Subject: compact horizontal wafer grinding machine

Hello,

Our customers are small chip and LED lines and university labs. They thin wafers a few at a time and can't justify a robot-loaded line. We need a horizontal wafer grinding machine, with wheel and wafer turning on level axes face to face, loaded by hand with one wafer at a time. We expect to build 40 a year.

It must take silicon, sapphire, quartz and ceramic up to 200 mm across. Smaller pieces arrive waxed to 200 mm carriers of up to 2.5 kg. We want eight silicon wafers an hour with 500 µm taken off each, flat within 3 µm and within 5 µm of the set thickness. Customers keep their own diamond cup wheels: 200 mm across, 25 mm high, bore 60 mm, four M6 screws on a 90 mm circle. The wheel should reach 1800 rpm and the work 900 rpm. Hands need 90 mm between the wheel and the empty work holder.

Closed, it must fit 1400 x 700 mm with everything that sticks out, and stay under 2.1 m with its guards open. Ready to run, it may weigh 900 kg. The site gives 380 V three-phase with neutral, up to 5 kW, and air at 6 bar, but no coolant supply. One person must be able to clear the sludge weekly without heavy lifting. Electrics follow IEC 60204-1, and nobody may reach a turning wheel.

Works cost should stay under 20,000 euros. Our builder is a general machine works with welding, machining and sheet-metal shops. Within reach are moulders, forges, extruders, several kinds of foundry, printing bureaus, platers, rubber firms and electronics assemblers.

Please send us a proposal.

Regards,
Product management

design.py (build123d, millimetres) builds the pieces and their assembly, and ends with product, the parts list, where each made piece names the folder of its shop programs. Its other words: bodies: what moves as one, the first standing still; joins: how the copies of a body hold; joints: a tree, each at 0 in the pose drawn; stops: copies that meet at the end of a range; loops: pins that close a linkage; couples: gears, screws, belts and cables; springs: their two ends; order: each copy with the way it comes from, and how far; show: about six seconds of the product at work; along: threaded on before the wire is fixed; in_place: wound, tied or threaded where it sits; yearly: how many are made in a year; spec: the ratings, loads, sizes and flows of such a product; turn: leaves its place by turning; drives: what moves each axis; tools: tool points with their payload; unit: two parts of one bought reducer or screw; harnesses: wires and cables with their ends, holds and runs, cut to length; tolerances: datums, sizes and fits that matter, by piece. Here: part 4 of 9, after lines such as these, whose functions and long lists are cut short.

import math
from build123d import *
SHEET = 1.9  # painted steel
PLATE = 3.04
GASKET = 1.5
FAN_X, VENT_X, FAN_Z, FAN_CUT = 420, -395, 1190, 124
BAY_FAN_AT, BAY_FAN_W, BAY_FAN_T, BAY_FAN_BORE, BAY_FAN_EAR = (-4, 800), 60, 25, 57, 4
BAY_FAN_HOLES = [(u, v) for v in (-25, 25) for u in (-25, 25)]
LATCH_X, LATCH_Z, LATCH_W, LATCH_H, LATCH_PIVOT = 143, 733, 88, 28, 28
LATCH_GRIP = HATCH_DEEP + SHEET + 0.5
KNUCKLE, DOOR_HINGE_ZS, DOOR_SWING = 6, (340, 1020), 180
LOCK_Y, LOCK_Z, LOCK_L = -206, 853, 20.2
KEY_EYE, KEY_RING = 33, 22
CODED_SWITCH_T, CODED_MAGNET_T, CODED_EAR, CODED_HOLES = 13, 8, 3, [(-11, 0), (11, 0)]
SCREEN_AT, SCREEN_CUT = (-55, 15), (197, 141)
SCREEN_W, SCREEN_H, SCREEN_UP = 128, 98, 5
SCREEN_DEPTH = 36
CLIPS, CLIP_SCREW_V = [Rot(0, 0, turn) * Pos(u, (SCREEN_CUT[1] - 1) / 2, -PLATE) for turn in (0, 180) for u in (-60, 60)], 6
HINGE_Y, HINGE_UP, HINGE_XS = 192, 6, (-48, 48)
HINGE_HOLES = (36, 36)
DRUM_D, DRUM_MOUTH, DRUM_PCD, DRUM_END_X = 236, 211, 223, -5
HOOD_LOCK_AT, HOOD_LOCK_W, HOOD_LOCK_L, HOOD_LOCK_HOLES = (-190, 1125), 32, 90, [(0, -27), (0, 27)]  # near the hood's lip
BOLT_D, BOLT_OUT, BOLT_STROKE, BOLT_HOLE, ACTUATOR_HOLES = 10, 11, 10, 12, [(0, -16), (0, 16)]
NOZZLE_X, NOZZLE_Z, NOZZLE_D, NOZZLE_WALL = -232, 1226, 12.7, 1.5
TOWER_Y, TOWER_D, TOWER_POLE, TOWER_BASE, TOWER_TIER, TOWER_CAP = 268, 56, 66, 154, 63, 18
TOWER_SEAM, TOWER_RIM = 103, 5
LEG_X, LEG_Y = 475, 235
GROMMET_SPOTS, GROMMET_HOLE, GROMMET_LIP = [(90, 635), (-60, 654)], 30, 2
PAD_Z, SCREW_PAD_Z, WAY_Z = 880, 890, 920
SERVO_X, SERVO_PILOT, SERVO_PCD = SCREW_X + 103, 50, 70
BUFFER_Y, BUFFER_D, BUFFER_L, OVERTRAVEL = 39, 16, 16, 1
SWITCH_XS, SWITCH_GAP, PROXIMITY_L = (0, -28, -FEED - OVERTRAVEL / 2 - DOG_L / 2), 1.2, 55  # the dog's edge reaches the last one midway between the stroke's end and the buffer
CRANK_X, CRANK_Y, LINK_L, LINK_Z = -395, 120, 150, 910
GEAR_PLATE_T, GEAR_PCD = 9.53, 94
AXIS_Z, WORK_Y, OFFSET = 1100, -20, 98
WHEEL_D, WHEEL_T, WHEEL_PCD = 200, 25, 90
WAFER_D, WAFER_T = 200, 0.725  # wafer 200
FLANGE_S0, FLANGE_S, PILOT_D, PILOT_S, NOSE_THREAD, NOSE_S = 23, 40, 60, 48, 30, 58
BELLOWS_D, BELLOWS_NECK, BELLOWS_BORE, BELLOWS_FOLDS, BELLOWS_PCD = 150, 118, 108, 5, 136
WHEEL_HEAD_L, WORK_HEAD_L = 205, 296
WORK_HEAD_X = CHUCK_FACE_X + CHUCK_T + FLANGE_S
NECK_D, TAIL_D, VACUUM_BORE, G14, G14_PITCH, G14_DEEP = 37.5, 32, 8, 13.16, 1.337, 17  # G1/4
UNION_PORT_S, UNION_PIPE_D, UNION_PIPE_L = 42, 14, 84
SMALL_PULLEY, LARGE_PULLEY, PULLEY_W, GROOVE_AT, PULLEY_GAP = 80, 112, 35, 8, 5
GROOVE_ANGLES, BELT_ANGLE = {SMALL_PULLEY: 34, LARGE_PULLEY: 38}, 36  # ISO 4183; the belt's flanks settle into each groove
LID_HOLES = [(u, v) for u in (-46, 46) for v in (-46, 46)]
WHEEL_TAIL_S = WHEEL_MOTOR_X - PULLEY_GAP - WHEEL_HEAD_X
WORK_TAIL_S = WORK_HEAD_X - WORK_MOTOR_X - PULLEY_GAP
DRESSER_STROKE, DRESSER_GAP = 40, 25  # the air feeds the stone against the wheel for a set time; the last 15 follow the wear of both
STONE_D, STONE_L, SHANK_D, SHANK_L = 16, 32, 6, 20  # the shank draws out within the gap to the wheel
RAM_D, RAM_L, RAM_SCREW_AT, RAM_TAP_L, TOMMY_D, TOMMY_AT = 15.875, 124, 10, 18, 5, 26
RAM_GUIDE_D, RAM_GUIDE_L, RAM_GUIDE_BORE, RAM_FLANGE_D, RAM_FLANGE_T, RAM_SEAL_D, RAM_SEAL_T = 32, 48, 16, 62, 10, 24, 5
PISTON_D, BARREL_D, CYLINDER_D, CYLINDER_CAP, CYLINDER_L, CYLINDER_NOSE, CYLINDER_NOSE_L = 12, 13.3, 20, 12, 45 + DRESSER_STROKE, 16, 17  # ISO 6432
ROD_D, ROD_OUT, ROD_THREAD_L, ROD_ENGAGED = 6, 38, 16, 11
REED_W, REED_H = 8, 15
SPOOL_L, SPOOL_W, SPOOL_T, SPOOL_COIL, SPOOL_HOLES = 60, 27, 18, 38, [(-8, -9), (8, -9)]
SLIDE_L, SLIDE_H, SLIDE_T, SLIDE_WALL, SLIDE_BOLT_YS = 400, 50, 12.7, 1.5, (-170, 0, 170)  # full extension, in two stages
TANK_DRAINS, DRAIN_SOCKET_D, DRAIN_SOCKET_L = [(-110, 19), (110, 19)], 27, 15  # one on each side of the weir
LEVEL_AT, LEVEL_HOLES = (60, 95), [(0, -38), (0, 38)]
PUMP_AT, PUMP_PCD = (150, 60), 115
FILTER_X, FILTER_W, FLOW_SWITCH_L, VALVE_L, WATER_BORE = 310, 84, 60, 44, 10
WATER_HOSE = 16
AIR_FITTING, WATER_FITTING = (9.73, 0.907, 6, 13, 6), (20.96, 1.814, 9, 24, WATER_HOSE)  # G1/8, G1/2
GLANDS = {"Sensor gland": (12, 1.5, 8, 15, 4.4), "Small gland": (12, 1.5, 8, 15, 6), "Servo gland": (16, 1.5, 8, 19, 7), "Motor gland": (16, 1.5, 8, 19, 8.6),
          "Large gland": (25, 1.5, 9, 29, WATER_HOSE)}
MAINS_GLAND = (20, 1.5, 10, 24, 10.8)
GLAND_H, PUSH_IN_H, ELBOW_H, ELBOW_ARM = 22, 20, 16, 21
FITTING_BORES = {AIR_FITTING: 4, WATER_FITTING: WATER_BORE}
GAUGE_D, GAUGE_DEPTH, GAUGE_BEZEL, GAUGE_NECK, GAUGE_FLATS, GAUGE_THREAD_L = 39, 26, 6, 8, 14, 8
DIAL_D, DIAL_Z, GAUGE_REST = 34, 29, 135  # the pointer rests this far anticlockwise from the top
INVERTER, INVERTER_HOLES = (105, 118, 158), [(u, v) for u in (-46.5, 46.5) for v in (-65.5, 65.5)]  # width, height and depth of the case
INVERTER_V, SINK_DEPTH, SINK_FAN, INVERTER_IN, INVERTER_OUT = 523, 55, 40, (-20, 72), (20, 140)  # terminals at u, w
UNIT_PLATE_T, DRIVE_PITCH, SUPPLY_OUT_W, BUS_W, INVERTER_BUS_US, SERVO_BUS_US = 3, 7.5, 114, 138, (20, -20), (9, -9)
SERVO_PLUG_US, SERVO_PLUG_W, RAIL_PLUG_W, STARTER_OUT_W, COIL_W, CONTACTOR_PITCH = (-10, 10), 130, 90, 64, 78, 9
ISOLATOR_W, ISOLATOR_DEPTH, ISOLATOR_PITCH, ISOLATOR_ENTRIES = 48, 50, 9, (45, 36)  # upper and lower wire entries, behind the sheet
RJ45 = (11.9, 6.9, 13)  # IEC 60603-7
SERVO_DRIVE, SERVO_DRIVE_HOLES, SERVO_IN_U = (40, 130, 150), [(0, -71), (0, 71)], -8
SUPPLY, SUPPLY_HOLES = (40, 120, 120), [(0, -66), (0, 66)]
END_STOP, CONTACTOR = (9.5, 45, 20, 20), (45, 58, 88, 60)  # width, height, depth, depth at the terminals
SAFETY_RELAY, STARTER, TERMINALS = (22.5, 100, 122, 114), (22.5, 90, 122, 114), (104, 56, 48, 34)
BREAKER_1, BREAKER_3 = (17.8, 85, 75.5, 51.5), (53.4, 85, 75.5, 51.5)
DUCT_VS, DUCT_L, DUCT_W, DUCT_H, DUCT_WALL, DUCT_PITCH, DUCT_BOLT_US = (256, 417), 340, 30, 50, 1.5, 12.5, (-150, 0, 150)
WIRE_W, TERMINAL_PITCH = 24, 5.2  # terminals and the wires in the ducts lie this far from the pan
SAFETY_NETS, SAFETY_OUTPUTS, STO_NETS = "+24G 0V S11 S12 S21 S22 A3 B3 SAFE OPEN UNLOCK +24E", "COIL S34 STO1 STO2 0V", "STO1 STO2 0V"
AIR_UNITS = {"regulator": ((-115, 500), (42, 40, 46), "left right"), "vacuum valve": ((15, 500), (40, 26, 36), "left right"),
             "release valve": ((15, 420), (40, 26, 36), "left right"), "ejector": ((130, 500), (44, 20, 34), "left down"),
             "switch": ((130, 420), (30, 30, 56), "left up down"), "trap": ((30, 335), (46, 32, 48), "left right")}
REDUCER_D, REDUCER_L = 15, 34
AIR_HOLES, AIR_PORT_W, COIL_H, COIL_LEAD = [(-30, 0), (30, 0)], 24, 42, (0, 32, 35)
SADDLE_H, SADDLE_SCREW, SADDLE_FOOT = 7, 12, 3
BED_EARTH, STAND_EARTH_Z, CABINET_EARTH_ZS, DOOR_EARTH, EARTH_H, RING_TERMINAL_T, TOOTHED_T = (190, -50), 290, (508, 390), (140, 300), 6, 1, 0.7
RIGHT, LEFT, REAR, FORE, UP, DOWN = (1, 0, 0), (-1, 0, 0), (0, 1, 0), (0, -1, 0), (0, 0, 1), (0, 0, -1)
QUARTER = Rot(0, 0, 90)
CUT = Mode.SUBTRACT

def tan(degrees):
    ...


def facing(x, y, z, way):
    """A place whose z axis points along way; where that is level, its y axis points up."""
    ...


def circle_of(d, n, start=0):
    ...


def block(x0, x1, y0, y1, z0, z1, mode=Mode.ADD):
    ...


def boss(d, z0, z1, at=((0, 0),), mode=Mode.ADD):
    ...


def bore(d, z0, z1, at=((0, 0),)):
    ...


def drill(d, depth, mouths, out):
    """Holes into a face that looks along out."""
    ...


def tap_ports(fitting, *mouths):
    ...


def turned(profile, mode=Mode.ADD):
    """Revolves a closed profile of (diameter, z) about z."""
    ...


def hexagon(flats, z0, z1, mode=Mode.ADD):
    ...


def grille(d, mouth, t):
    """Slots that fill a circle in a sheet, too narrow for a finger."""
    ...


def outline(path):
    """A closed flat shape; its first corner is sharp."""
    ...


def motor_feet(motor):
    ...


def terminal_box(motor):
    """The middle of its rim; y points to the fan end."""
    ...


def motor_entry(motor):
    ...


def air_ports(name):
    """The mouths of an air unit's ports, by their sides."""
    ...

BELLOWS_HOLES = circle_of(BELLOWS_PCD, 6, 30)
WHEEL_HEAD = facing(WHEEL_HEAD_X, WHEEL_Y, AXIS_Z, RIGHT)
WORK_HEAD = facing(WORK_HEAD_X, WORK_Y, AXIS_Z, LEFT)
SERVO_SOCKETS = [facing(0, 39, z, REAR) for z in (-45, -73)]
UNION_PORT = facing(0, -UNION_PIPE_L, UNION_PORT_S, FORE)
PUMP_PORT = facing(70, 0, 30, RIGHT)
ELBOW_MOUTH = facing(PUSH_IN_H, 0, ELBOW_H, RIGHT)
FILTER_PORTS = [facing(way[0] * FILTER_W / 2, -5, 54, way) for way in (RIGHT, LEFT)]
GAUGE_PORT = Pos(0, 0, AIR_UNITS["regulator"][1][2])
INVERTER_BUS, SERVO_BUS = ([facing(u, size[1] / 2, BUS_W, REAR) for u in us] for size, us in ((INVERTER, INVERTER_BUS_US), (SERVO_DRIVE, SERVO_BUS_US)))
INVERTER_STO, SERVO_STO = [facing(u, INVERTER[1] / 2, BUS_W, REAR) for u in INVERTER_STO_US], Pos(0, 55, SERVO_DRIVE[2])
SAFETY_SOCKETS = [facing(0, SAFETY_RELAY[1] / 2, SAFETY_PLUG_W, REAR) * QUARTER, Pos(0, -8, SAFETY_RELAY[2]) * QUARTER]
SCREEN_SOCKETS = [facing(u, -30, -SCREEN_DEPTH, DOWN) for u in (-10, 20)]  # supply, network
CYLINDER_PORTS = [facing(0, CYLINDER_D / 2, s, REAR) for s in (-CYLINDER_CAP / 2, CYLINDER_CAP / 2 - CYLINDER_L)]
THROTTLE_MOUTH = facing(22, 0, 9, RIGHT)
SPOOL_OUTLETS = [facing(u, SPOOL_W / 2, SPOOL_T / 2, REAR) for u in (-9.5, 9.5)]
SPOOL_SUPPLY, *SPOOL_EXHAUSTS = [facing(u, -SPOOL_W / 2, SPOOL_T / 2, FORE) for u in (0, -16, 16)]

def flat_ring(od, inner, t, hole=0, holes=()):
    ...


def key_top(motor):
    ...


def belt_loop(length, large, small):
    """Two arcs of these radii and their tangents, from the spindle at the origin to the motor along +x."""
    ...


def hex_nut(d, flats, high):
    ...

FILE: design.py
def make_servo_case():
    corners = circle_of(SERVO_PCD, 4, 45)
    with BuildPart() as case:
        block(-30, 30, -30, 30, -83, 0)
        chamfer(case.edges().filter_by(Axis.Z), 3.6)
        block(-28, 28, -28, 28, -100, -83)  # encoder
        boss(SERVO_PILOT - 0.02, 0, 3)
        bore(11, -7.5, -100, corners)
        bore(5.5, 0, -7.5, corners)
        with Locations(*SERVO_SOCKETS):
            block(-9, 9, -9, 9, -11, 0)
        bore(14.2, 3, -80)
    return case.part


def make_servo_shaft():
    with BuildPart() as shaft:
        boss(14, -75, 30)
    return shaft.part


def make_gearmotor_case():
    with BuildPart() as case:
        with BuildSketch():
            RectangleRounded(80, 80, 5)
        extrude(amount=-56)  # gear head
        boss(78, -56, -135)
        fillet(case.edges().sort_by(Axis.Z)[0], 6)
        boss(34, 0, 3)
        bore(5, 0, -14, circle_of(GEAR_PCD, 4, 45))
        bore(10.1, 3, -42)
    return case.part


def make_gearmotor_shaft():
    top = LINK_Z - 1 - PAD_Z
    with BuildPart() as shaft:
        boss(10, -40, top)
        block(-5, -4, -5, 5, top - 20, top, CUT)
    return shaft.part


def make_motor_case(motor):
    """A foot motor whose shaft points along +z from its shoulder, with the terminal box toward +y."""
    h, ac, lb, ad = motor["h"], motor["ac"], motor["lb"], motor["ad"]
    front, back = -24, 66 - lb
    toe, heel = 15 - motor["c"], -15 - motor["c"] - motor["b"]
    with BuildPart() as case:
        turned([(0, -1), (66, -1), (66, -9), (ac - 20, -9), (ac - 8, front), (ac - 8, front - 18), (ac - 22, front - 18), (ac - 22, back), (ac, back), (ac, 8 - lb), (ac - 16, -lb), (0, -lb)])
        with BuildSketch(Plane.XY.offset(front - 18)):  # fins
            with PolarLocations(ac / 2 - 8, 24, 7.5):
                Rectangle(14, 3)
        extrude(amount=back - front + 18)
        for side in (-1, 1):
            block(*sorted((side * 30, side * (motor["a"] / 2 + 14))), -h, motor["foot"] - h, heel, toe)
            block(*sorted((side * 30, side * 42)), -h, -45, heel, toe)
        drill(10, motor["foot"], [(u, motor["foot"] - h, s) for u, s in motor_feet(motor)], REAR)
        with Locations(terminal_box(motor)):
            block(-49, 49, -49, 49, ac / 2 - ad - 16, 0)
            block(-43, 43, -43, 43, -36, 0, CUT)
            block(-40, 0, *sorted((-16 * motor["entry"], -38 * motor["entry"])), -36, -8)  # terminals
            bore(3, 0, -12, LID_HOLES)
        with Locations(motor_entry(motor)):
            bore(GLANDS["Motor gland"][0], 0, -6)
        with BuildSketch(Plane.XY.offset(-lb)):  # grille
            for r in (56, 44, 32, 20):
                Circle(r + 3)
                Circle(r - 3, mode=CUT)
        extrude(amount=3, mode=CUT)
        bore(motor["d"] + 0.2, 0, 12 - lb)
        bore(77, -56, back + 14)
    return case.part


def make_terminal_lid():
    with BuildPart() as lid:
        block(-51, 51, -51, 51, 0, 8)
        block(-43, 43, -43, 43, 0, 5, CUT)
        bore(3.4, 0, 8, LID_HOLES)
    return lid.part


def make_motor_shaft(motor):
    with BuildPart() as shaft:
        boss(motor["d"], 16 - motor["lb"], motor["e"])
        chamfer(shaft.edges().filter_by(GeomType.CIRCLE), 1)
        boss(76, -60, 84 - motor["lb"])  # rotor
        with BuildSketch(Plane.XZ):
            with Locations((0, motor["e"] / 2)):
                SlotOverall(motor["e"] - 10, motor["key"], rotation=90)
        extrude(amount=-key_top(motor))
    return shaft.part


def make_belt(length):
    """Lies in z = 0 from the spindle's pulley at the origin to the motor's along +x."""
    loop = belt_loop(length, LARGE_PULLEY / 2, SMALL_PULLEY / 2)
    wide, narrow = 4.25 + 2 * tan(BELT_ANGLE / 2), 4.25 - 6 * tan(BELT_ANGLE / 2)
    with BuildPart() as belt:
        with BuildSketch(Plane(origin=loop @ 0, x_dir=DOWN, z_dir=loop % 0)):
            add(outline([(-wide, 2), (-narrow, -6), (narrow, -6), (wide, 2)]))
        sweep(path=loop)
    return belt.part


def make_buffer():
    with BuildPart() as buffer:
        boss(BUFFER_D, 0, BUFFER_L)
        boss(4, 0, -10)
    return buffer.part


def make_proximity_switch():
    """It senses toward +z."""
    with BuildPart() as switch:
        boss(12, 0, -42)
        boss(10, -42, -PROXIMITY_L)
    return switch.part


def make_switch_nut():
    return hex_nut(12, 17, 4)


# Wheel, wafer and fluid units

def make_cup_wheel():
    with BuildPart() as wheel:
        turned([(PILOT_D, 0), (WHEEL_D - 16, 0), (WHEEL_D, 8), (WHEEL_D, WHEEL_T - 5), (WHEEL_D - 18, WHEEL_T - 5), (WHEEL_D - 40, 10), (PILOT_D, 10)])
        bore(6.6, 0, 10, circle_of(WHEEL_PCD, 4, 45))
        with BuildSketch(Plane.XY.offset(WHEEL_T - 5)):  # diamond segments, with gaps for the coolant
            Circle(WHEEL_D / 2)
            Circle(2 * OFFSET - WHEEL_D / 2, mode=CUT)
            with PolarLocations(OFFSET, 28):
                Rectangle(10, 3, mode=CUT)
        extrude(amount=5)
    return wheel.part


def make_wafer():
    with BuildPart() as wafer:
        with BuildSketch():
            Circle(WAFER_D / 2)
            add(outline([(0, 1 - WAFER_D / 2), (-2, -1 - WAFER_D / 2), (2, -1 - WAFER_D / 2)]), mode=CUT)  # notch
        extrude(amount=WAFER_T)
    return wafer.part


def make_bellows():
    """A flange at each end, drawn squeezed, and behind it a neck for the clamps."""
    long, neck, wall = DRUM_END_X - WORK_HEAD_X, GASKET + PLATE + 1, BELLOWS_NECK - BELLOWS_BORE
    zigzag = [(BELLOWS_D if k % 2 else BELLOWS_NECK, neck + (long - 2 * neck) * k / (2 * BELLOWS_FOLDS)) for k in range(2 * BELLOWS_FOLDS + 1)]
    flange = [(BELLOWS_BORE, 0), (BELLOWS_D, 0), (BELLOWS_D, GASKET), (BELLOWS_NECK, GASKET)]
    with BuildPart() as bellows:
        turned([*flange, *zigzag, *[(d, long - z) for d, z in flange[::-1]], *[(d - wall, z) for d, z in zigzag[::-1]]])
        for z in (0, long - GASKET):
            bore(4.5, z, z + GASKET, BELLOWS_HOLES)
    return bellows.part


def make_dresser_stone():
    with BuildPart() as stone:
        boss(STONE_D, 0, STONE_L)
        boss(SHANK_D - 0.04, 0, -SHANK_L)
    return stone.part


def make_ram_wiper():
    with BuildPart() as wiper:
        turned([(RAM_D + 2, 0), (RAM_SEAL_D, 0), (RAM_SEAL_D, RAM_SEAL_T), (RAM_D + 5, RAM_SEAL_T), (RAM_D + 1, RAM_SEAL_T + 2), (RAM_D, RAM_SEAL_T + 2), (RAM_D, RAM_SEAL_T + 1),
                (RAM_D + 2, RAM_SEAL_T - 1)])
    return wiper.part


def make_dresser_cylinder():
    """Its shoulder lies on z = 0, and its ports look toward +y."""
    eye = -CYLINDER_L - 8
    with BuildPart() as cylinder:
        turned([(0, CYLINDER_NOSE_L), (CYLINDER_NOSE, CYLINDER_NOSE_L), (CYLINDER_NOSE, 0), (CYLINDER_D, 0), (CYLINDER_D, -CYLINDER_CAP), (BARREL_D, -CYLINDER_CAP),
                (BARREL_D, CYLINDER_CAP - CYLINDER_L), (CYLINDER_D, CYLINDER_CAP - CYLINDER_L), (CYLINDER_D, -CYLINDER_L), (0, -CYLINDER_L)])
        block(-6, 6, -8, 8, eye, -CYLINDER_L)
        with Locations(facing(0, 0, eye, RIGHT)):
            boss(16, -6, 6)
            bore(6, -6, 6)
        bore(PISTON_D, -CYLINDER_CAP, CYLINDER_CAP - CYLINDER_L)
        bore(ROD_D + 0.1, CYLINDER_NOSE_L, -CYLINDER_CAP)
        with Locations(*CYLINDER_PORTS):
            bore(5, 0, -5)
    return cylinder.part


def make_dresser_rod():
    home, thread_end = CYLINDER_CAP - CYLINDER_L, ROD_OUT - ROD_THREAD_L
    with BuildPart() as rod:
        boss(PISTON_D - 0.1, home, -CYLINDER_CAP - DRESSER_STROKE)
        boss(ROD_D, home, ROD_OUT)
        for side in (-1, 1):  # spanner flats
            block(*sorted((side * 2.5, side * ROD_D)), -ROD_D, ROD_D, CYLINDER_NOSE_L + 0.5, thread_end, CUT)
    return rod.part


def make_cylinder_nut():
    return hex_nut(CYLINDER_NOSE, 22, 6)


def make_reed_switch():
    """Lies against the cylinder's barrel from -y."""
    with BuildPart() as switch:
        block(-REED_W / 2, REED_W / 2, -REED_H, 0, -10, 10)
        bore(BARREL_D, -10, 10)
    return switch.part


def make_reed_band():
    with BuildPart() as band:
        with BuildSketch() as held:
            Circle(BARREL_D / 2)
            Rectangle(REED_W, REED_H, align=(Align.CENTER, Align.MAX))
            inside = held.sketch_local
            offset(amount=0.5)
            add(inside, mode=CUT)
        extrude(amount=4, both=True)
    return band.part


def make_throttle():
    with BuildPart() as throttle:
        turned([(0, -3.5), (5, -3.5), (5, 0), (9, 0), (9, 16), (4, 16), (4, 23), (7, 23), (7, 27), (0, 27)])
        hexagon(8, 16, 20)
        with Locations(THROTTLE_MOUTH):
            boss(11, 0, -19)
            bore(FITTING_BORES[AIR_FITTING], 0, -23)
        bore(2, -3.5, THROTTLE_MOUTH.position.Z)
    return throttle.part


def make_dresser_valve():
    """Lies on its side, with the coil toward +x."""
    with BuildPart() as valve:
        block(-SPOOL_L / 2, SPOOL_L / 2, -SPOOL_W / 2, SPOOL_W / 2, 0, SPOOL_T)
        block(-SPOOL_L / 2 - 5, SPOOL_L / 2 + SPOOL_COIL, 1 - SPOOL_W / 2, SPOOL_W / 2 - 1, 0.5, SPOOL_T - 0.5)
        tap_ports(AIR_FITTING, SPOOL_SUPPLY, *SPOOL_OUTLETS, *SPOOL_EXHAUSTS)
        bore(3.3, 0, SPOOL_T, SPOOL_HOLES)
    return valve.part


def make_silencer():
    with BuildPart() as silencer:
        threaded_hexagon(*AIR_FITTING)
        turned([(0, 5), (11, 5), (8, 17), (0, 17)])
        bore(5, -AIR_FITTING[2], 14)
    return silencer.part


def make_gauge_stem():
    half = GAUGE_FLATS / 2
    with BuildPart() as stem:
        block(-half, half, -half, half, 0, GAUGE_NECK)
        boss(AIR_FITTING[0], 0, -GAUGE_THREAD_L)
        chamfer(stem.edges().sort_by(Axis.Z)[0], 0.5)
        boss(4, 0, -GAUGE_THREAD_L - 2)  # centres the washer
        bore(2, 0, -GAUGE_THREAD_L - 2)
    return stem.part


def make_gauge_case():
    front = GAUGE_NECK + GAUGE_DEPTH
    with BuildPart() as case:
        boss(GAUGE_D - 2, GAUGE_NECK, front)
        boss(GAUGE_D, front - GAUGE_BEZEL, front)
        fillet(case.edges().sort_by(Axis.Z)[0], 2)
        fillet(case.edges().sort_by(Axis.Z)[-1], 1)
        bore(DIAL_D, DIAL_Z, front)
    return case.part


def make_gauge_dial():
    with BuildPart() as dial:
        with BuildSketch(Plane.XY.offset(DIAL_Z)):
            Circle(DIAL_D / 2 - 0.1)
            for ticks, long, wide in ((51, 1.2, 0.2), (11, 2.4, 0.5)):
                with PolarLocations((DIAL_D - long) / 2 - 1.4, ticks, 90 - GAUGE_REST, 2 * GAUGE_REST, endpoint=True):
                    Rectangle(long, wide, mode=CUT)
        extrude(amount=0.5)
    return dial.part


def make_gauge_pointer():
    with BuildPart() as pointer:
        with BuildSketch(Plane(Pos(0, 0, DIAL_Z + 0.7) * Rot(0, 0, GAUGE_REST))):
            Circle(2)
            add(outline([(-1, -5), (1, -5), (0.15, 14), (-0.15, 14)]))
        extrude(amount=0.5)
    return pointer.part


def make_level_gauge():
    """Two hollow bolts hold it on the wall and let the water into its column."""
    with BuildPart() as gauge:
        with BuildSketch():
            SlotOverall(108, 35, rotation=90)
        extrude(amount=22)
        block(-7, 7, -24, 24, 19, 22, CUT)
        boss(10, 0, -21, LEVEL_HOLES)
        bore(4, 10, -21, LEVEL_HOLES)
        block(-5, 5, -42, 42, 6, 16, CUT)
    return gauge.part


def make_union_rotor():
    with BuildPart() as rotor:
        boss(G14, -11, 0)
        hexagon(22, 0, 10)
        boss(15, 10, 34)
        bore(6, -11, 34)
    return rotor.part


def make_union_body():
    with BuildPart() as body:
        turned([(15.1, 12), (40, 12), (40, 52), (34, 56), (0, 56), (0, 46), (6, 46), (6, 34.05), (15.1, 34.05)])
        with Locations(UNION_PORT):
            boss(UNION_PIPE_D, 0, 18 - UNION_PIPE_L)
            bore(5.5, 0, -UNION_PIPE_L)
        tap_ports(AIR_FITTING, UNION_PORT)
    return body.part


def make_pump():
    with BuildPart() as pump:
        turned([(0, -120), (96, -120), (96, -90), (50, -80), (50, 0), (130, 0), (130, 10), (80, 10), (80, 50), (100, 54), (100, 144), (88, 150), (0, 150)])
        bore(7, 0, 10, circle_of(PUMP_PCD, 4, 45))
        with Locations(PUMP_PORT):
            boss(36, 0, -40)
            bore(WATER_BORE, 0, -70)
        bore(24, -120, 36)
        tap_ports(WATER_FITTING, PUMP_PORT)
        block(-32, 32, -86, -40, 70, 134)  # terminal box
    return pump.part


def slide_channel(high, web, deep):
    """A member of a telescopic slide, along x; its web's back lies at z = web, and its flanges reach deep from there."""
    floor, rim, inner = web + math.copysign(SLIDE_WALL, deep), web + deep, high / 2 - SLIDE_WALL
    with BuildPart() as member:
        block(-SLIDE_L / 2, SLIDE_L / 2, -high / 2, high / 2, *sorted((web, rim)))
        block(-SLIDE_L / 2, SLIDE_L / 2, -inner, inner, *sorted((floor, rim)), CUT)
        bore(5.5, web, floor, [(x, 0) for x in SLIDE_BOLT_YS])
    return member.part


def make_slide_outer():
    return slide_channel(SLIDE_H, SLIDE_T, -10)


def make_slide_inner():
    return slide_channel(SLIDE_H / 2, 0, 5.5)

def make_slide_middle():
    """Its ball tracks are drawn solid."""
    half, inner = SLIDE_H / 2 - SLIDE_WALL - 0.05, SLIDE_H / 4 + 0.05
    with BuildPart() as member:
        block(-SLIDE_L / 2, SLIDE_L / 2, -half, half, 2, SLIDE_T - SLIDE_WALL - 0.05)
        block(-SLIDE_L / 2, SLIDE_L / 2, -inner, inner, 0, 5.55, CUT)
        block(-SLIDE_L / 2, SLIDE_L / 2, 3 - half, half - 3, 5.55 + SLIDE_WALL, SLIDE_T, CUT)
    return member.part


def make_drain_socket():
    return flat_ring(DRAIN_SOCKET_D, WATER_FITTING[0], DRAIN_SOCKET_L)


def make_drain_plug():
    with BuildPart() as plug:
        threaded_hexagon(*WATER_FITTING)
    return plug.part


def make_strainer():
    with BuildPart() as basket:
        turned([(0, -90), (90, -90), (98, 0), (116, 0), (116, 1), (96, 1), (88, -89), (0, -89)])
        bore(6, -90, -89, [(0, 0), *circle_of(24, 6), *circle_of(48, 12), *circle_of(72, 18)])
        block(-15, 15, -55, -54, 0, 30)  # handle
        block(-15, 15, -85, -54, 29, 30)
    return basket.part


def make_filter():
    """Hangs by its bracket on z = 0, with the bowl toward -y."""
    with BuildPart() as unit:
        block(-68, 68, -25, 20, 0, 3)
        block(-FILTER_W / 2, FILTER_W / 2, -25, 15, 3, 100)
        with Locations(facing(0, -25, 54, FORE)):
            boss(82, 0, 20)
            boss(74, 20, 180)
            bore(56, -28, 172)
        with Locations(FILTER_PORTS[0]):
            bore(WATER_BORE, 0, -FILTER_W)
        tap_ports(WATER_FITTING, *FILTER_PORTS)
        bore(6.6, 0, 3, [(-55, 0), (55, 0)])
    return unit.part


def inline_body(long, flats):
    """Screws into a water port and has the same port at its far end."""
    with BuildPart() as body:
        hexagon(flats, 0, long)
        boss(WATER_FITTING[0], 0, -WATER_FITTING[2])
        bore(WATER_BORE, -WATER_FITTING[2], long)
        tap_ports(WATER_FITTING, Pos(0, 0, long))
    return body.part


def make_flow_switch():
    with BuildPart() as switch:
        add(inline_body(FLOW_SWITCH_L, 27))
        with Locations(facing(0, 0, FLOW_SWITCH_L / 2, REAR)):
            boss(18, 12, 44)
    return switch.part


def make_valve_body():
    with BuildPart() as body:
        add(inline_body(VALVE_L, 27))
        with Locations(facing(0, 0, VALVE_L / 2 - 4, REAR)):
            boss(16, 10, 20)
            Sphere(9.05, mode=CUT)
            bore(7.1, 0, 20)
    return body.part


def make_valve_lever():
    """Ball, stem and lever, standing open."""
    with BuildPart() as lever:
        Sphere(9)
        boss(7, 0, 22)
        block(-7, 7, -8, 42, 20.5, 25)
        drill(WATER_BORE, 20, [(0, 10, 0)], REAR)
    return lever.part


def air_unit(name, bowl=0, knob=0):
    """A valve, ejector or filter on its two-hole bracket; the knob is a coil, a silencer or a setting."""
    wide, high, deep = AIR_UNITS[name][1]
    with BuildPart() as unit:
        block(-38, 38, -10, 10, 0, 2)
        block(-wide / 2, wide / 2, -high / 2, high / 2, 2, deep)
        with Locations(facing(0, 0, deep / 2 + 1, REAR)):
            if bowl:
                boss(wide - 4, 0, -bowl)
                bore(wide - 22, 3, 3 - bowl)
            if knob:
                boss(min(wide, deep) - 10, high / 2, knob)
        for mouth in air_ports(name).values():
            tap_ports(AIR_FITTING, mouth)
            with Locations(mouth):
                bore(4.5, 0, -math.hypot(mouth.position.X, mouth.position.Y) - 3)
        bore(4.5, 0, 2, AIR_HOLES)
    return unit.part


def make_regulator():
    with BuildPart() as regulator:
        add(air_unit("regulator", bowl=100, knob=62))
        with Locations(GAUGE_PORT):
            bore(AIR_FITTING[0], 0, -GAUGE_THREAD_L - 2)
        bore(3, GAUGE_PORT.position.Z, AIR_PORT_W)
    return regulator.part


def make_air_valve():
    with BuildPart() as valve:
        add(air_unit("vacuum valve", knob=COIL_H))
        with Locations(COIL_LEAD):
            block(-9, 9, -8, 8, -16, 0)
    return valve.part


def make_ejector():
    return air_unit("ejector", knob=40)


def make_water_trap():
    return air_unit("trap", bowl=80)


def make_vacuum_switch():
    return air_unit("switch")


def threaded_hexagon(d, pitch, long, flats, held):
    boss(d, 0, -long)
    hexagon(flats, 0, 5)


def make_push_in(size):
    with BuildPart() as fitting:
        threaded_hexagon(*size)
        boss(size[-1] + 6, 5, PUSH_IN_H - 2)
        boss(size[-1] + 4, 5, PUSH_IN_H)  # release collar
        bore(FITTING_BORES[size], -size[2], PUSH_IN_H)
    return fitting.part


def make_release_regulator():
    """Screws into the release valve's inlet; its setting screw and lock nut look along +x."""
    with BuildPart() as regulator:
        threaded_hexagon(*AIR_FITTING)
        boss(REDUCER_D, 5, REDUCER_L - 2)
        boss(AIR_FITTING[-1] + 4, 5, REDUCER_L)  # release collar
        with Locations(facing(0, 0, REDUCER_L / 2, RIGHT)):
            boss(REDUCER_D - 2, 0, 24)
            boss(9, 24, 27)
            boss(5, 27, 34)
        bore(FITTING_BORES[AIR_FITTING], -AIR_FITTING[2], REDUCER_L)
    return regulator.part


def make_push_in_elbow(size, cross=False):
    """The tube enters from +x; a cross has two more mouths, on top and toward -x."""
    tube, top = size[-1], ELBOW_H + (PUSH_IN_H if cross else size[-1] / 2 + 4)
    mouths = [Rot(0, 0, turn) * ELBOW_MOUTH for turn in (0, 180)[:1 + cross]]
    with BuildPart() as fitting:
        threaded_hexagon(*size)
        boss(tube + 7, 5, top)
        with Locations(*mouths):
            boss(min(tube + 6, ELBOW_ARM), -2, -PUSH_IN_H)
            boss(tube + 4, 0, -2)
            bore(FITTING_BORES[size], 0, -PUSH_IN_H)
        bore(0.75 * tube, -size[2], top if cross else ELBOW_H + tube / 2)
    return fitting.part


def make_nozzle_union():
    """Its collet grips the nozzle's tube, which ends on z = 0."""
    small, large = NOZZLE_D + 7, WATER_HOSE + 7
    with BuildPart() as union:
        turned([(NOZZLE_D, -18), (small, -18), (small, 0), (large, 0), (large, PUSH_IN_H), (WATER_BORE, PUSH_IN_H), (WATER_BORE, 0), (NOZZLE_D, 0)])
    return union.part


def make_gland(size):
    """Drawn tight on its cable."""
    d, pitch, long, flats, cable = size
    with BuildPart() as gland:
        threaded_hexagon(*size)
        turned([(0, 5), (flats - 1, 5), (flats - 1, GLAND_H - 5), (cable + 4, GLAND_H), (0, GLAND_H)])
        hexagon(flats, 9, 15)
        bore(cable, -long, GLAND_H)
    return gland.part


def make_air_inlet():
    """A bulkhead union: G1/4 outside, a push-in mouth inside."""
    with BuildPart() as union:
        threaded_hexagon(*MAINS_GLAND)
        boss(20, 5, 16)
        boss(AIR_FITTING[-1] + 4, 0, -MAINS_GLAND[2] - 2)
        bore(G14, 4, 16)
        bore(4.5, -MAINS_GLAND[2] - 2, 4)
    return union.part


def make_bulkhead_nut():
    return hex_nut(20, 26, 5)


def make_gland_nut():
    return hex_nut(12, 15, 4)


# Electrics

def plug_size(ways, pitch):
    """The socket of a pluggable terminal: along its row, across it, and deep."""
    return (ways * pitch + 1, 15.2, 8) if pitch > 5 else (ways * pitch + 1, 11.2, 6)


def socket(size, *mouths):
    long, wide, deep = size
    with Locations(*mouths):
        block(-long / 2, long / 2, -wide / 2, wide / 2, -deep, 0, CUT)


def screw_terminals(ways, pitch, u, v, w, front):
    """A row of wire entries in a unit's upper or lower face at v, and the wells of their screws in its front."""
    us, d = [u + pitch * (k - (ways - 1) / 2) for k in range(ways)], min(pitch - 1.4, 7)
    drill(d, 9, [(x, v, w) for x in us], REAR if v > 0 else FORE)
    bore(d, front, front - 2, [(x, v - math.copysign(6, v)) for x in us])


def display(wide, v, front):
    """A window with a row of keys under it."""
    block(-wide / 2, wide / 2, v - 6, v + 6, front - 1, front, CUT)
    bore(wide / 6, front, front - 0.5, [(wide * k / 8, v - 18) for k in (-3, -1, 1, 3)])


def finned_back(size, holes, fin_depth):
    """A unit's back plate and body, with upright air ways behind."""
    wide, high, deep = size
    ear = max(v for u, v in holes) + 6
    with BuildPart() as unit:
        block(-wide / 2, wide / 2, -ear, ear, 0, UNIT_PLATE_T)
        block(-wide / 2, wide / 2, -high / 2, high / 2, UNIT_PLATE_T, deep)
        with Locations((0, 0, 5 + fin_depth / 2)):
            with GridLocations(9, 1, wide // 9, 1):
                Box(6.5, high, fin_depth, mode=CUT)
        bore(4.5, 0, UNIT_PLATE_T, holes)
    return unit.part


def make_inverter_sink():
    return finned_back((*INVERTER[:2], SINK_DEPTH), INVERTER_HOLES, SINK_DEPTH - 9)


def make_inverter():
    """The case before the sink; its fan sits on the sink's upper end."""
    wide, high, deep = INVERTER
    front = deep - 2
    with BuildPart() as case:
        block(-wide / 2, wide / 2, -high / 2, high / 2, SINK_DEPTH, front)
        fillet(case.edges().filter_by(Axis.Y).group_by(Axis.Z)[-1], 4)
        block(-35, 35, 2, 50, front, deep)  # keypad
        display(50, 38, deep)
        block(-wide / 2, wide / 2, -24, -23, front - 1, front, CUT)  # edge of the terminal cover
        with Locations((0, high / 2, 104), (0, -high / 2, 104)):  # vents
            with GridLocations(9, 1, 10, 1):
                Box(4, 4, 36, mode=CUT)
        block(-SINK_FAN / 2 - 3, SINK_FAN / 2 + 3, high / 2, high / 2 + 10, SINK_DEPTH - SINK_FAN - 8, SINK_DEPTH + 8)
        grille(SINK_FAN, facing(0, high / 2 + 10, SINK_DEPTH - SINK_FAN / 2 - 5, REAR), 10)
        for u, w in (INVERTER_IN, INVERTER_OUT):
            screw_terminals(4, DRIVE_PITCH, u, -high / 2, w, front)
        socket(RJ45, *INVERTER_BUS)
        socket(plug_size(3, 3.81), *INVERTER_STO)
    return case.part


def make_servo_drive():
    wide, high, deep = SERVO_DRIVE
    with BuildPart() as drive:
        add(finned_back(SERVO_DRIVE, SERVO_DRIVE_HOLES, 12))
        display(wide - 10, 48, deep)
        screw_terminals(3, DRIVE_PITCH, SERVO_IN_U, -high / 2, WIRE_W, deep)
        for u, plug in zip(SERVO_PLUG_US, (plug_size(4, 5.08), plug_size(8, 3.81))):
            socket(plug, facing(u, -high / 2, SERVO_PLUG_W, FORE) * QUARTER)
        socket(RJ45, *SERVO_BUS)
        socket(plug_size(3, 3.81), SERVO_STO)
    return drive.part


def make_power_supply():
    wide, high, deep = SUPPLY
    with BuildPart() as supply:
        add(finned_back(SUPPLY, SUPPLY_HOLES, 12))
        with Locations((0, 15, deep)):  # louvres
            with GridLocations(1, 6, 1, 9):
                Box(wide - 12, 3, 3, mode=CUT)
        screw_terminals(3, DRIVE_PITCH, 0, -high / 2, WIRE_W, deep)
        screw_terminals(2, DRIVE_PITCH, 0, high / 2, SUPPLY_OUT_W, deep)
    return supply.part


def make_duct(exits):
    """A slotted channel with a bead for its lid; fingers are broken out where wires leave, at (u, side, width)."""
    half, inner = DUCT_W / 2, DUCT_W / 2 - DUCT_WALL
    wall = [(half, 0), (half, DUCT_H - 2), (half + 0.6, DUCT_H - 2), (half, DUCT_H), (inner, DUCT_H), (inner, DUCT_WALL)]
    with BuildPart() as duct:
        with BuildSketch(Plane.YZ):
            add(outline([*wall, *[(-v, w) for v, w in wall[::-1]]]))
        extrude(amount=DUCT_L / 2, both=True)
        with BuildSketch(Plane.XY.offset(8)):
            with GridLocations(DUCT_PITCH, 1, int(DUCT_L / DUCT_PITCH), 1):
                Rectangle(4, 2 * DUCT_W)
            for u, side, wide in exits:
                u0, u1 = math.floor((u - wide / 2) / DUCT_PITCH) * DUCT_PITCH, math.ceil((u + wide / 2) / DUCT_PITCH) * DUCT_PITCH
                with Locations(((u0 + u1) / 2, side * half)):
                    Rectangle(u1 - u0, 6)
        extrude(amount=DUCT_H, mode=CUT)
        bore(4.5, 0, DUCT_WALL, [(u, 0) for u in DUCT_BOLT_US])
    return duct.part


def make_duct_lid():
    half = DUCT_W / 2
    rim = [(half + 2, DUCT_WALL), (half + 2, -5), (half + 0.8, -5), (half, -2), (half + 0.7, -2), (half + 0.7, 0)]
    with BuildPart() as lid:
        with BuildSketch(Plane.YZ):
            add(outline([*rim, *[(-v, w) for v, w in rim[::-1]]]))
        extrude(amount=DUCT_L / 2, both=True)
    return lid.part


def make_grommet():
    """The sheet lies on z = 0."""
    with BuildPart() as grommet:
        boss(GROMMET_HOLE + 2 * GROMMET_LIP, -GROMMET_LIP, SHEET + GROMMET_LIP)
        bore(GROMMET_HOLE - 2 * GROMMET_LIP, -GROMMET_LIP, SHEET + GROMMET_LIP)
        fillet(grommet.edges().filter_by(GeomType.CIRCLE), 1.5)
        add(flat_ring(2 * GROMMET_HOLE, GROMMET_HOLE, SHEET), mode=CUT)
    return grommet.part


def make_tie_mount(adhesive=False):
    """The bundle lies along y on its bridge."""
    with BuildPart() as mount:
        block(-7, 7, -6, 6, 0, SADDLE_H)
        if adhesive:
            block(-14, 14, -14, 14, 0, 2)
        else:
            block(-7, 7, 6, SADDLE_SCREW + 6, 0, SADDLE_FOOT)
            bore(4.5, 0, SADDLE_FOOT, [(0, SADDLE_SCREW)])
        block(-7, 7, -3, 3, 2, 4.5, CUT)
    return mount.part


def make_weld_stud(d, length):  # ISO 13918 PT
    with BuildPart() as stud:
        boss(d + 1.5, 0, 1)
        boss(d, 1, length)
    return stud.part


def make_earth_stud(welded=False):
    """The ring terminal lies on its collar."""
    with BuildPart() as stud:
        hexagon(13, 0, EARTH_H)
        boss(6, 0 if welded else -10, EARTH_H + 10)
    return stud.part


def make_din_rail(length):  # EN 60715, 35 x 7.5
    with BuildPart() as rail:
        with BuildSketch(Plane.YZ):
            add(outline([(-13.5, 0), (13.5, 0), (13.5, 6.5), (17.5, 6.5), (17.5, 7.5), (12.5, 7.5), (12.5, 1), (-12.5, 1), (-12.5, 7.5), (-17.5, 7.5), (-17.5, 6.5), (-13.5, 6.5)]))
        extrude(amount=length / 2, both=True)
        bore(4.5, 0, 1, [(k * (length / 2 - 10), 0) for k in (-1, 1)])
    return rail.part


def nose_height(size):
    return min(45, round(0.6 * size[1]))


def rail_unit(size, poles=1, lamps=0):
    """Its lips take the flanges of a rail that lies on z = 0; seams part its poles."""
    wide, high, deep, shoulder = size
    nose = nose_height(size)
    with BuildPart() as unit:
        block(-wide / 2, wide / 2, -high / 2, high / 2, 2.5, shoulder)
        block(-wide / 2, wide / 2, -nose / 2, nose / 2, 2.5, deep)
        block(-wide, wide, -16, 16, 0, 7.5, CUT)
        block(-wide, wide, -17.5, 17.5, 6.5, 7.5, CUT)
        if poles > 1:
            with Locations((0, 0, deep)):
                with GridLocations(wide / poles, 1, poles - 1, 1):
                    Box(0.3, high, 2 * (deep - shoulder + 1), mode=CUT)
        if lamps:
            bore(2.5, deep, deep - 0.5, [(4 * (k - (lamps - 1) / 2), nose / 4) for k in range(lamps)])
    return unit.part


def make_breaker(size):
    """Switched on."""
    wide, high, deep, shoulder = size
    poles = round(wide / BREAKER_1[0])
    with BuildPart() as breaker:
        add(rail_unit(size, poles))
        with BuildSketch(Plane.YZ):  # toggle
            add(outline([(-8, deep), (4, deep), (9, deep + 7), (5, deep + 9)]))
        extrude(amount=wide / 2 - 3, both=True)
        for v in (-high / 2, high / 2):
            screw_terminals(poles, BREAKER_1[0], 0, v, WIRE_W, shoulder)
    return breaker.part


def make_contactor():
    wide, high, deep, shoulder = CONTACTOR
    with BuildPart() as contactor:
        add(rail_unit(CONTACTOR))
        block(-8, 8, -8, 0, deep - 3, deep, CUT)  # shows the armature
        for v in (-high / 2, high / 2):
            screw_terminals(3, CONTACTOR_PITCH, 0, v, WIRE_W, shoulder)
        screw_terminals(4, CONTACTOR_PITCH, 0, nose_height(CONTACTOR) / 2, COIL_W, deep)
    return contactor.part


def make_mains_terminals():
    wide, high, deep, shoulder = TERMINALS
    ways = round(wide / TERMINAL_PITCH)
    with BuildPart() as terminals:
        add(rail_unit(TERMINALS, ways))
        for v in (-high / 2, high / 2):
            screw_terminals(ways, TERMINAL_PITCH, 0, v, WIRE_W, shoulder)
    return terminals.part


def make_safety_relay():
    with BuildPart() as relay:
        add(rail_unit(SAFETY_RELAY, lamps=3))
        for nets, mouth in zip((SAFETY_NETS, SAFETY_OUTPUTS), SAFETY_SOCKETS):
            socket(plug_size(len(nets.split()), 3.81), mouth)
    return relay.part


def make_starter():
    wide, high, deep, shoulder = STARTER
    with BuildPart() as starter:
        add(rail_unit(STARTER, lamps=4))
        bore(7, deep, deep - 1, [(0, -8)])  # sets the tripping current
        screw_terminals(4, TERMINAL_PITCH, 0, -high / 2, WIRE_W, shoulder)
        screw_terminals(4, TERMINAL_PITCH, 0, high / 2, STARTER_OUT_W, shoulder)
        socket(plug_size(4, 3.81), facing(0, high / 2, RAIL_PLUG_W, REAR) * QUARTER)
    return starter.part


def make_controller(size, lamps, mouth):
    with BuildPart() as controller:
        add(rail_unit(size, lamps=lamps))
        with Locations((0, 0, size[3])):  # vents
            with GridLocations(5, 0.72 * size[1], size[0] // 5 - 2, 2):
                Box(2, 16, 3, mode=CUT)
        socket(RJ45, mouth)
    return controller.part


def make_end_stop():
    """Its screw bears on the rail's floor and draws the lips up under the flanges."""
    with BuildPart() as stop:
        add(rail_unit(END_STOP))
        bore(4, 7.5, END_STOP[2])
    return stop.part


def make_filter_fan(deep, blades=0):
    """A louvred grille that snaps into its cut-out; with blades, a fan stands behind it."""
    with BuildPart() as fan:
        with BuildSketch():
            RectangleRounded(148.5, 148.5, 5)
        extrude(amount=6)
        with BuildSketch():
            Rectangle(FAN_CUT - 0.2, FAN_CUT - 0.2)
        extrude(amount=-deep)
        for side in (-1, 1):  # barbs catch behind the sheet
            with BuildSketch(Plane.XZ):
                add(outline([(side * (FAN_CUT / 2 + x), z) for x, z in ((-1, -SHEET), (0.5, -SHEET), (-1, -12))]))
            extrude(amount=10, both=True)
        with BuildSketch(Plane.XY.offset(6)):  # louvres
            with GridLocations(1, 13, 1, 9):
                Rectangle(116, 7)
        extrude(amount=-12, mode=CUT)
        bore(116, -6, -deep)
        if blades:
            boss(44, 34 - deep, -deep)
            with Locations((0, 0, 1.5 - deep)):  # finger guard
                with GridLocations(9, 1, 13, 1):
                    Box(2, 120, 3)
            with PolarLocations(38, blades):
                with Locations(Pos(0, 0, 20 - deep) * Rot(35, 0, 0)):
                    Box(36, 18, 1.5)
    return fan.part


def make_bay_fan():
    """Blows out through its face on z = 0."""
    with BuildPart() as fan:
        with BuildSketch(Plane.XY, Plane.XY.offset(BAY_FAN_T - BAY_FAN_EAR)):
            RectangleRounded(BAY_FAN_W, BAY_FAN_W, 4)
        extrude(amount=BAY_FAN_EAR)
        boss(BAY_FAN_W - 0.4, 0, BAY_FAN_T)
        bore(BAY_FAN_BORE, 0, BAY_FAN_T)
        bore(4.3, 0, BAY_FAN_T, BAY_FAN_HOLES)
        boss(31, 0, BAY_FAN_T - 1)
        with PolarLocations(0, 3):  # struts
            block(0, BAY_FAN_BORE / 2 + 0.5, -2, 2, 0, 3)
        with PolarLocations(20, 7):  # blades
            with Locations(Pos(0, 0, 14) * Rot(50, 0, 0)):
                Box(13, 16, 1)
    return fan.part


def make_hood_lock():
    """Its sealed flange lies on z = 0. A spring shoots the bolt, and the solenoid draws it back."""
    half = HOOD_LOCK_W / 2
    with BuildPart() as lock:
        block(-half, half, -half, half, 0, HOOD_LOCK_L)
        fillet(lock.edges().filter_by(Axis.Z), 3)
        with BuildSketch():
            RectangleRounded(HOOD_LOCK_W, 2 * HOOD_LOCK_HOLES[1][1] + 14, 4)
        extrude(amount=CODED_EAR)
        bore(6, 0, 1.2, HOOD_LOCK_HOLES)
        bore(4.5, 0, CODED_EAR, HOOD_LOCK_HOLES)
        bore(BOLT_D + 0.1, 0, HOOD_LOCK_L / 2 + BOLT_STROKE)
    return lock.part


def make_hood_bolt():
    with BuildPart() as bolt:
        boss(BOLT_D, -BOLT_OUT, HOOD_LOCK_L / 2)
        chamfer(bolt.edges().sort_by(Axis.Z)[0], 2)
    return bolt.part


def make_hood_actuator():
    """The lock reads its code only while the bolt stands in its eye."""
    with BuildPart() as actuator:
        with BuildSketch():
            RectangleRounded(22, 48, 2)
        extrude(amount=CODED_MAGNET_T)
        bore(BOLT_HOLE, 0, CODED_MAGNET_T)
        bore(6, 0, 1.2, ACTUATOR_HOLES)
        bore(4.5, 0, CODED_EAR, ACTUATOR_HOLES)
        bore(12, CODED_EAR, CODED_MAGNET_T, ACTUATOR_HOLES)
    return actuator.part


def make_coded_switch(t):
    with BuildPart() as switch:
        with BuildSketch():
            RectangleRounded(36, 22, 2)
        extrude(amount=t)
        bore(6, 0, 1.2, CODED_HOLES)
        bore(4.5, 0, t, CODED_HOLES)
        bore(12, CODED_EAR, t, CODED_HOLES)
    return switch.part


# Controls, tower and door fittings

def make_touch_panel():
    with BuildPart() as panel:
        with BuildSketch():
            RectangleRounded(214, 158, 5)
        extrude(amount=6)
        chamfer(panel.edges().group_by(Axis.Z)[-1], 2)
        with BuildSketch():
            Rectangle(SCREEN_CUT[0] - 1, SCREEN_CUT[1] - 1)
        extrude(amount=-SCREEN_DEPTH)
        socket(plug_size(2, 5.08), SCREEN_SOCKETS[0])
        socket(RJ45, SCREEN_SOCKETS[1])
        with Locations(*CLIPS):  # slots for the clips
            block(-6.1, 6.1, -4.1, 0, -16, -9.5, CUT)
            block(-6.1, 6.1, -4.1, -1.9, -19.5, -16, CUT)
        with BuildSketch(Plane.XY.offset(6)):
            with Locations((0, SCREEN_UP)):
                Rectangle(SCREEN_W + 8, SCREEN_H + 8)
        extrude(amount=-4, taper=45, mode=CUT)
    return panel.part


def make_touch_screen():
    with BuildPart() as screen:
        with BuildSketch():
            Rectangle(SCREEN_W, SCREEN_H)
        extrude(amount=1)
    return screen.part


def make_panel_clip():
    """Hooks into the touch panel's side at y = 0; its screw bears on the plate's back at z = 0."""
    with BuildPart() as clip:
        block(-8, 8, 0, 12, -20, -8)
        block(-6, 6, -4, 0, -16, -13)
        block(-6, 6, -4, -2, -19, -16)
        bore(4, -8, -20, [(0, CLIP_SCREW_V)])
    return clip.part


def make_button_bezel():
    with BuildPart() as bezel:
        turned([(12.2, -18), (22, -18), (22, 0), (31, 0), (31, 8), (27, 11), (22.7, 11), (22.7, 2), (12.2, 2)])
    return bezel.part


def make_button():
    with BuildPart() as button:
        turned([(0, -14), (12, -14), (12, 6), (22.5, 6), (22.5, 12), (20, 13), (0, 13)])
    return button.part


def make_mushroom():
    with BuildPart() as head:
        turned([(0, -14), (12, -14), (12, 6), (22.5, 6), (22.5, 17), (40, 17), (40, 29), (0, 29)])
        fillet(head.edges().sort_by(Axis.Z)[-1], 7)
    return head.part


def make_contact_block():
    """Its collar screws on the barrel and bears on the panel's back at z = 0."""
    with BuildPart() as contacts:
        boss(30, 0, -15)
        block(-15, 15, -19, 19, -46, -15)
        bore(22, 0, -18)
    return contacts.part


def make_isolator_plate():
    with BuildPart() as plate:
        with BuildSketch():
            RectangleRounded(48, 48, 4)
        extrude(amount=6)
        boss(22, 0, -16)
        bore(10.1, 6, -16)
    return plate.part


def make_isolator_knob():
    with BuildPart() as knob:
        boss(10, -15, 6)
        boss(36, 6, 12)
        block(-5, 5, -17, 17, 12, 26)
    return knob.part


def make_isolator_body():
    """Three poles, neutral and earth side by side; the terminal screws are reached from behind."""
    half, us = ISOLATOR_W / 2, [k * ISOLATOR_PITCH for k in range(-2, 3)]
    with BuildPart() as body:
        block(-half, half, -half, half, -ISOLATOR_DEPTH, 0)
        fillet(body.edges().filter_by(Axis.Z), 2)
        bore(22, 0, -16)
        for side, w in zip(SIDES, ISOLATOR_ENTRIES):
            drill(6, 9, [(u, side * half, -w) for u in us], (0, side, 0))
            bore(5, -ISOLATOR_DEPTH, -w, [(u, side * (half - 5)) for u in us])
        with Locations((0, 0, -ISOLATOR_DEPTH)):
            with GridLocations(ISOLATOR_PITCH, 1, len(us) - 1, 1):
                Box(0.3, ISOLATOR_W, 2, mode=CUT)
    return body.part


def make_tower_pole():
    with BuildPart() as pole:
        boss(20, -12, TOWER_POLE)
        hexagon(28, 0, 10)
        bore(14, -12, TOWER_POLE)
    return pole.part


def tower_seam(z):
    return (TOWER_D, z - 0.8), (TOWER_D - 1.6, z), (TOWER_D, z + 0.8)


def make_tower_base():
    with BuildPart() as base:
        turned([(0, 0), (28, 0), (TOWER_D, 18), *tower_seam(TOWER_SEAM), (TOWER_D, TOWER_BASE), (0, TOWER_BASE)])
    return base.part


def make_tower_lens():
    """A tier, with the rim of its bayonet below."""
    with BuildPart() as lens:
        turned([(0, 0), (TOWER_D, 0), *tower_seam(TOWER_RIM), (TOWER_D, TOWER_TIER), (0, TOWER_TIER)])
        rims = lens.edges().filter_by(GeomType.CIRCLE).sort_by(Axis.Z)
        chamfer([rims[0], rims[-1]], 1)
    return lens.part


def make_tower_cap():
    with BuildPart() as cap:
        boss(TOWER_D, 0, TOWER_CAP)
        fillet(cap.edges().sort_by(Axis.Z)[-1], 4)
    return cap.part


def hinge_leaf(side):
    """A leaf of the hood's hinge, about the pin along x."""
    with BuildPart() as leaf:
        block(-30, 30, *sorted((side * 6.3, side * 28)), -HINGE_UP, 3 - HINGE_UP)
        bore(5.5, -HINGE_UP, 0, [(u * HINGE_HOLES[0] / 2, side * HINGE_HOLES[1] / 2) for u in (-1, 1)])
        for x0, x1 in ((-30, -14.1), (14.1, 30)) if side > 0 else ((-14, 14),):
            block(x0, x1, *sorted((0, side * 7)), -HINGE_UP, 3 - HINGE_UP)
            with Locations(facing(0, 0, 0, RIGHT)):
                boss(2 * HINGE_UP - 0.4, x0, x1)
    return leaf.part


def make_hinge_fixed():
    with BuildPart() as leaf:
        add(hinge_leaf(1))
        with Locations(facing(0, 0, 0, RIGHT)):
            boss(6, -15, 15)
    return leaf.part


def make_hinge_moving():
    with BuildPart() as leaf:
        add(hinge_leaf(-1))
        drill(6.04, 30, [(15, 0, 0)], RIGHT)
    return leaf.part


def make_door_hinge_pin():
    """The lower half of a lift-off hinge; its nose is welded on at -y."""
    with BuildPart() as half:
        turned([(0, -40), (7, -40), (10, -37), (10, 0), (6, 0), (6, 20), (4, 22), (0, 22)])
        block(-2, 2, -KNUCKLE, 0, -37, 0)
    return half.part


def make_door_hinge_socket():
    """The upper half; its nose is welded on at +x."""
    with BuildPart() as half:
        turned([(0, 40), (7, 40), (10, 37), (10, 0), (0, 0)])
        block(0, KNUCKLE, -2, 2, 0, 37)
        bore(6.1, 0, 24)
    return half.part


def make_lock_barrel():
    with BuildPart() as barrel:
        boss(19, 0, -20)
        Box(20, 16, 50, mode=Mode.INTERSECT)
        turned([(0, 0), (23, 0), (23, 2), (19, 4), (0, 4)])
        bore(13.1, 4, -20)
    return barrel.part


def make_lock_plug():
    with BuildPart() as plug:
        boss(13, 4, -LOCK_L)
        block(-1.1, 1.1, -3.8, 3.8, -16, 4, CUT)
    return plug.part


def make_cam(reach):
    with BuildPart() as cam:
        with BuildSketch():
            with Locations((reach / 2 - 4, 0)):
                SlotOverall(reach + 8, 16)
        extrude(amount=-2)
    return cam.part


def make_lock_nut():
    return hex_nut(19, 22, 3)


def make_door_key():
    """Its eye is the origin, and its blade points to -z."""
    with BuildPart() as key:
        with BuildSketch(Plane.YZ):
            with Locations((0, -8)):
                Circle(12)
            add(outline([(-3.75, -18), (-3.75, -46), (0, -49), (3.75, -46), (3.75, -18)]))
            Circle(2.2, mode=CUT)
        extrude(amount=1.1, both=True)
    return key.part


def make_key_ring():
    with BuildPart() as ring:
        Torus(KEY_RING / 2, 0.6)
    return ring.part


def make_latch_body():
    """The lever's pivot lies toward +x, the button toward -x."""
    with BuildPart() as body:
        with BuildSketch():
            RectangleRounded(LATCH_W, LATCH_H, 2)
        extrude(amount=2)
        with BuildSketch():
            Rectangle(LATCH_W - 6, LATCH_H - 4)
        extrude(amount=0.1 - LATCH_GRIP)
        bore(8.1, 2, -LATCH_GRIP, [(LATCH_PIVOT, 0)])
    return body.part


def make_latch_bracket():  # holds the latch from behind the panel
    with BuildPart() as bracket:
        with BuildSketch():
            RectangleRounded(LATCH_W + 2, LATCH_H + 4, 2)
            Rectangle(LATCH_W - 6, LATCH_H - 4, mode=CUT)
        extrude(amount=-4)
    return bracket.part


def make_latch_lever():
    with BuildPart() as lever:
        with BuildSketch(Plane.XY.offset(2)):
            with Locations((-13, 0)):
                RectangleRounded(48, 20, 2)
        extrude(amount=2)
        boss(8, 2, -LATCH_GRIP)
    return lever.part


def make_latch_button():
    with BuildPart() as button:
        with BuildSketch():
            RectangleRounded(16, 18, 4)
        extrude(amount=2)
    return button.part


# Places

def placed(piece, places):
    return [place * piece for place in places]


def on_plan(spots, z):
    return [Pos(x, y, z) for x, y in spots]


def on(frame, spots, z, turn=Location()):
    return [frame * Pos(u, v, z) * turn for u, v in spots]


def along(frames, z, turn=Location()):
    return [frame * Pos(0, 0, z) * turn for frame in frames]


def belt_place(pulley, motor):
    """From the spindle's pulley toward the motor, in the plane of the grooves."""
    start, end = (pulley * Pos(0, 0, GROOVE_AT)).position, motor.position
    return Plane(origin=start, x_dir=(0, end.Y - start.Y, end.Z - start.Z), z_dir=RIGHT).location


def row(rail, units):
    """Units side by side, centred on a mounting rail."""
    widths = [unit[0] for unit in units]
    return [rail * Pos(sum(widths[:k]) + (wide - sum(widths)) / 2, 0) for k, wide in enumerate(widths)]


def both_doors(x, y, z):
    """A fitting of the right door, and the same turned over for the left one."""
    return [Pos(x, y, z), Pos(-x, y, z) * ABOUT]


def aimed(mouth, way):
    """A port's place, turned so that its x axis points along way."""
    return Plane(origin=mouth.position, x_dir=way, z_dir=mouth.z_axis.direction).location


ABOUT = Rot(0, 180, 0)
SIDES = (1, -1)  # right, left
CORNERS = [(1, 1), (-1, 1), (-1, -1), (1, -1)]
LEG_SPOTS = [(sx * LEG_X, sy * LEG_Y) for sx, sy in CORNERS]
HEADS = [WHEEL_HEAD, WORK_HEAD]
REARS = [WHEEL_HEAD * Pos(0, 0, -WHEEL_HEAD_L) * ABOUT, WORK_HEAD * Pos(0, 0, -WORK_HEAD_L) * ABOUT]
TAILS = [WHEEL_HEAD * Pos(0, 0, WHEEL_TAIL_S) * ABOUT, WORK_HEAD * Pos(0, 0, WORK_TAIL_S) * ABOUT]
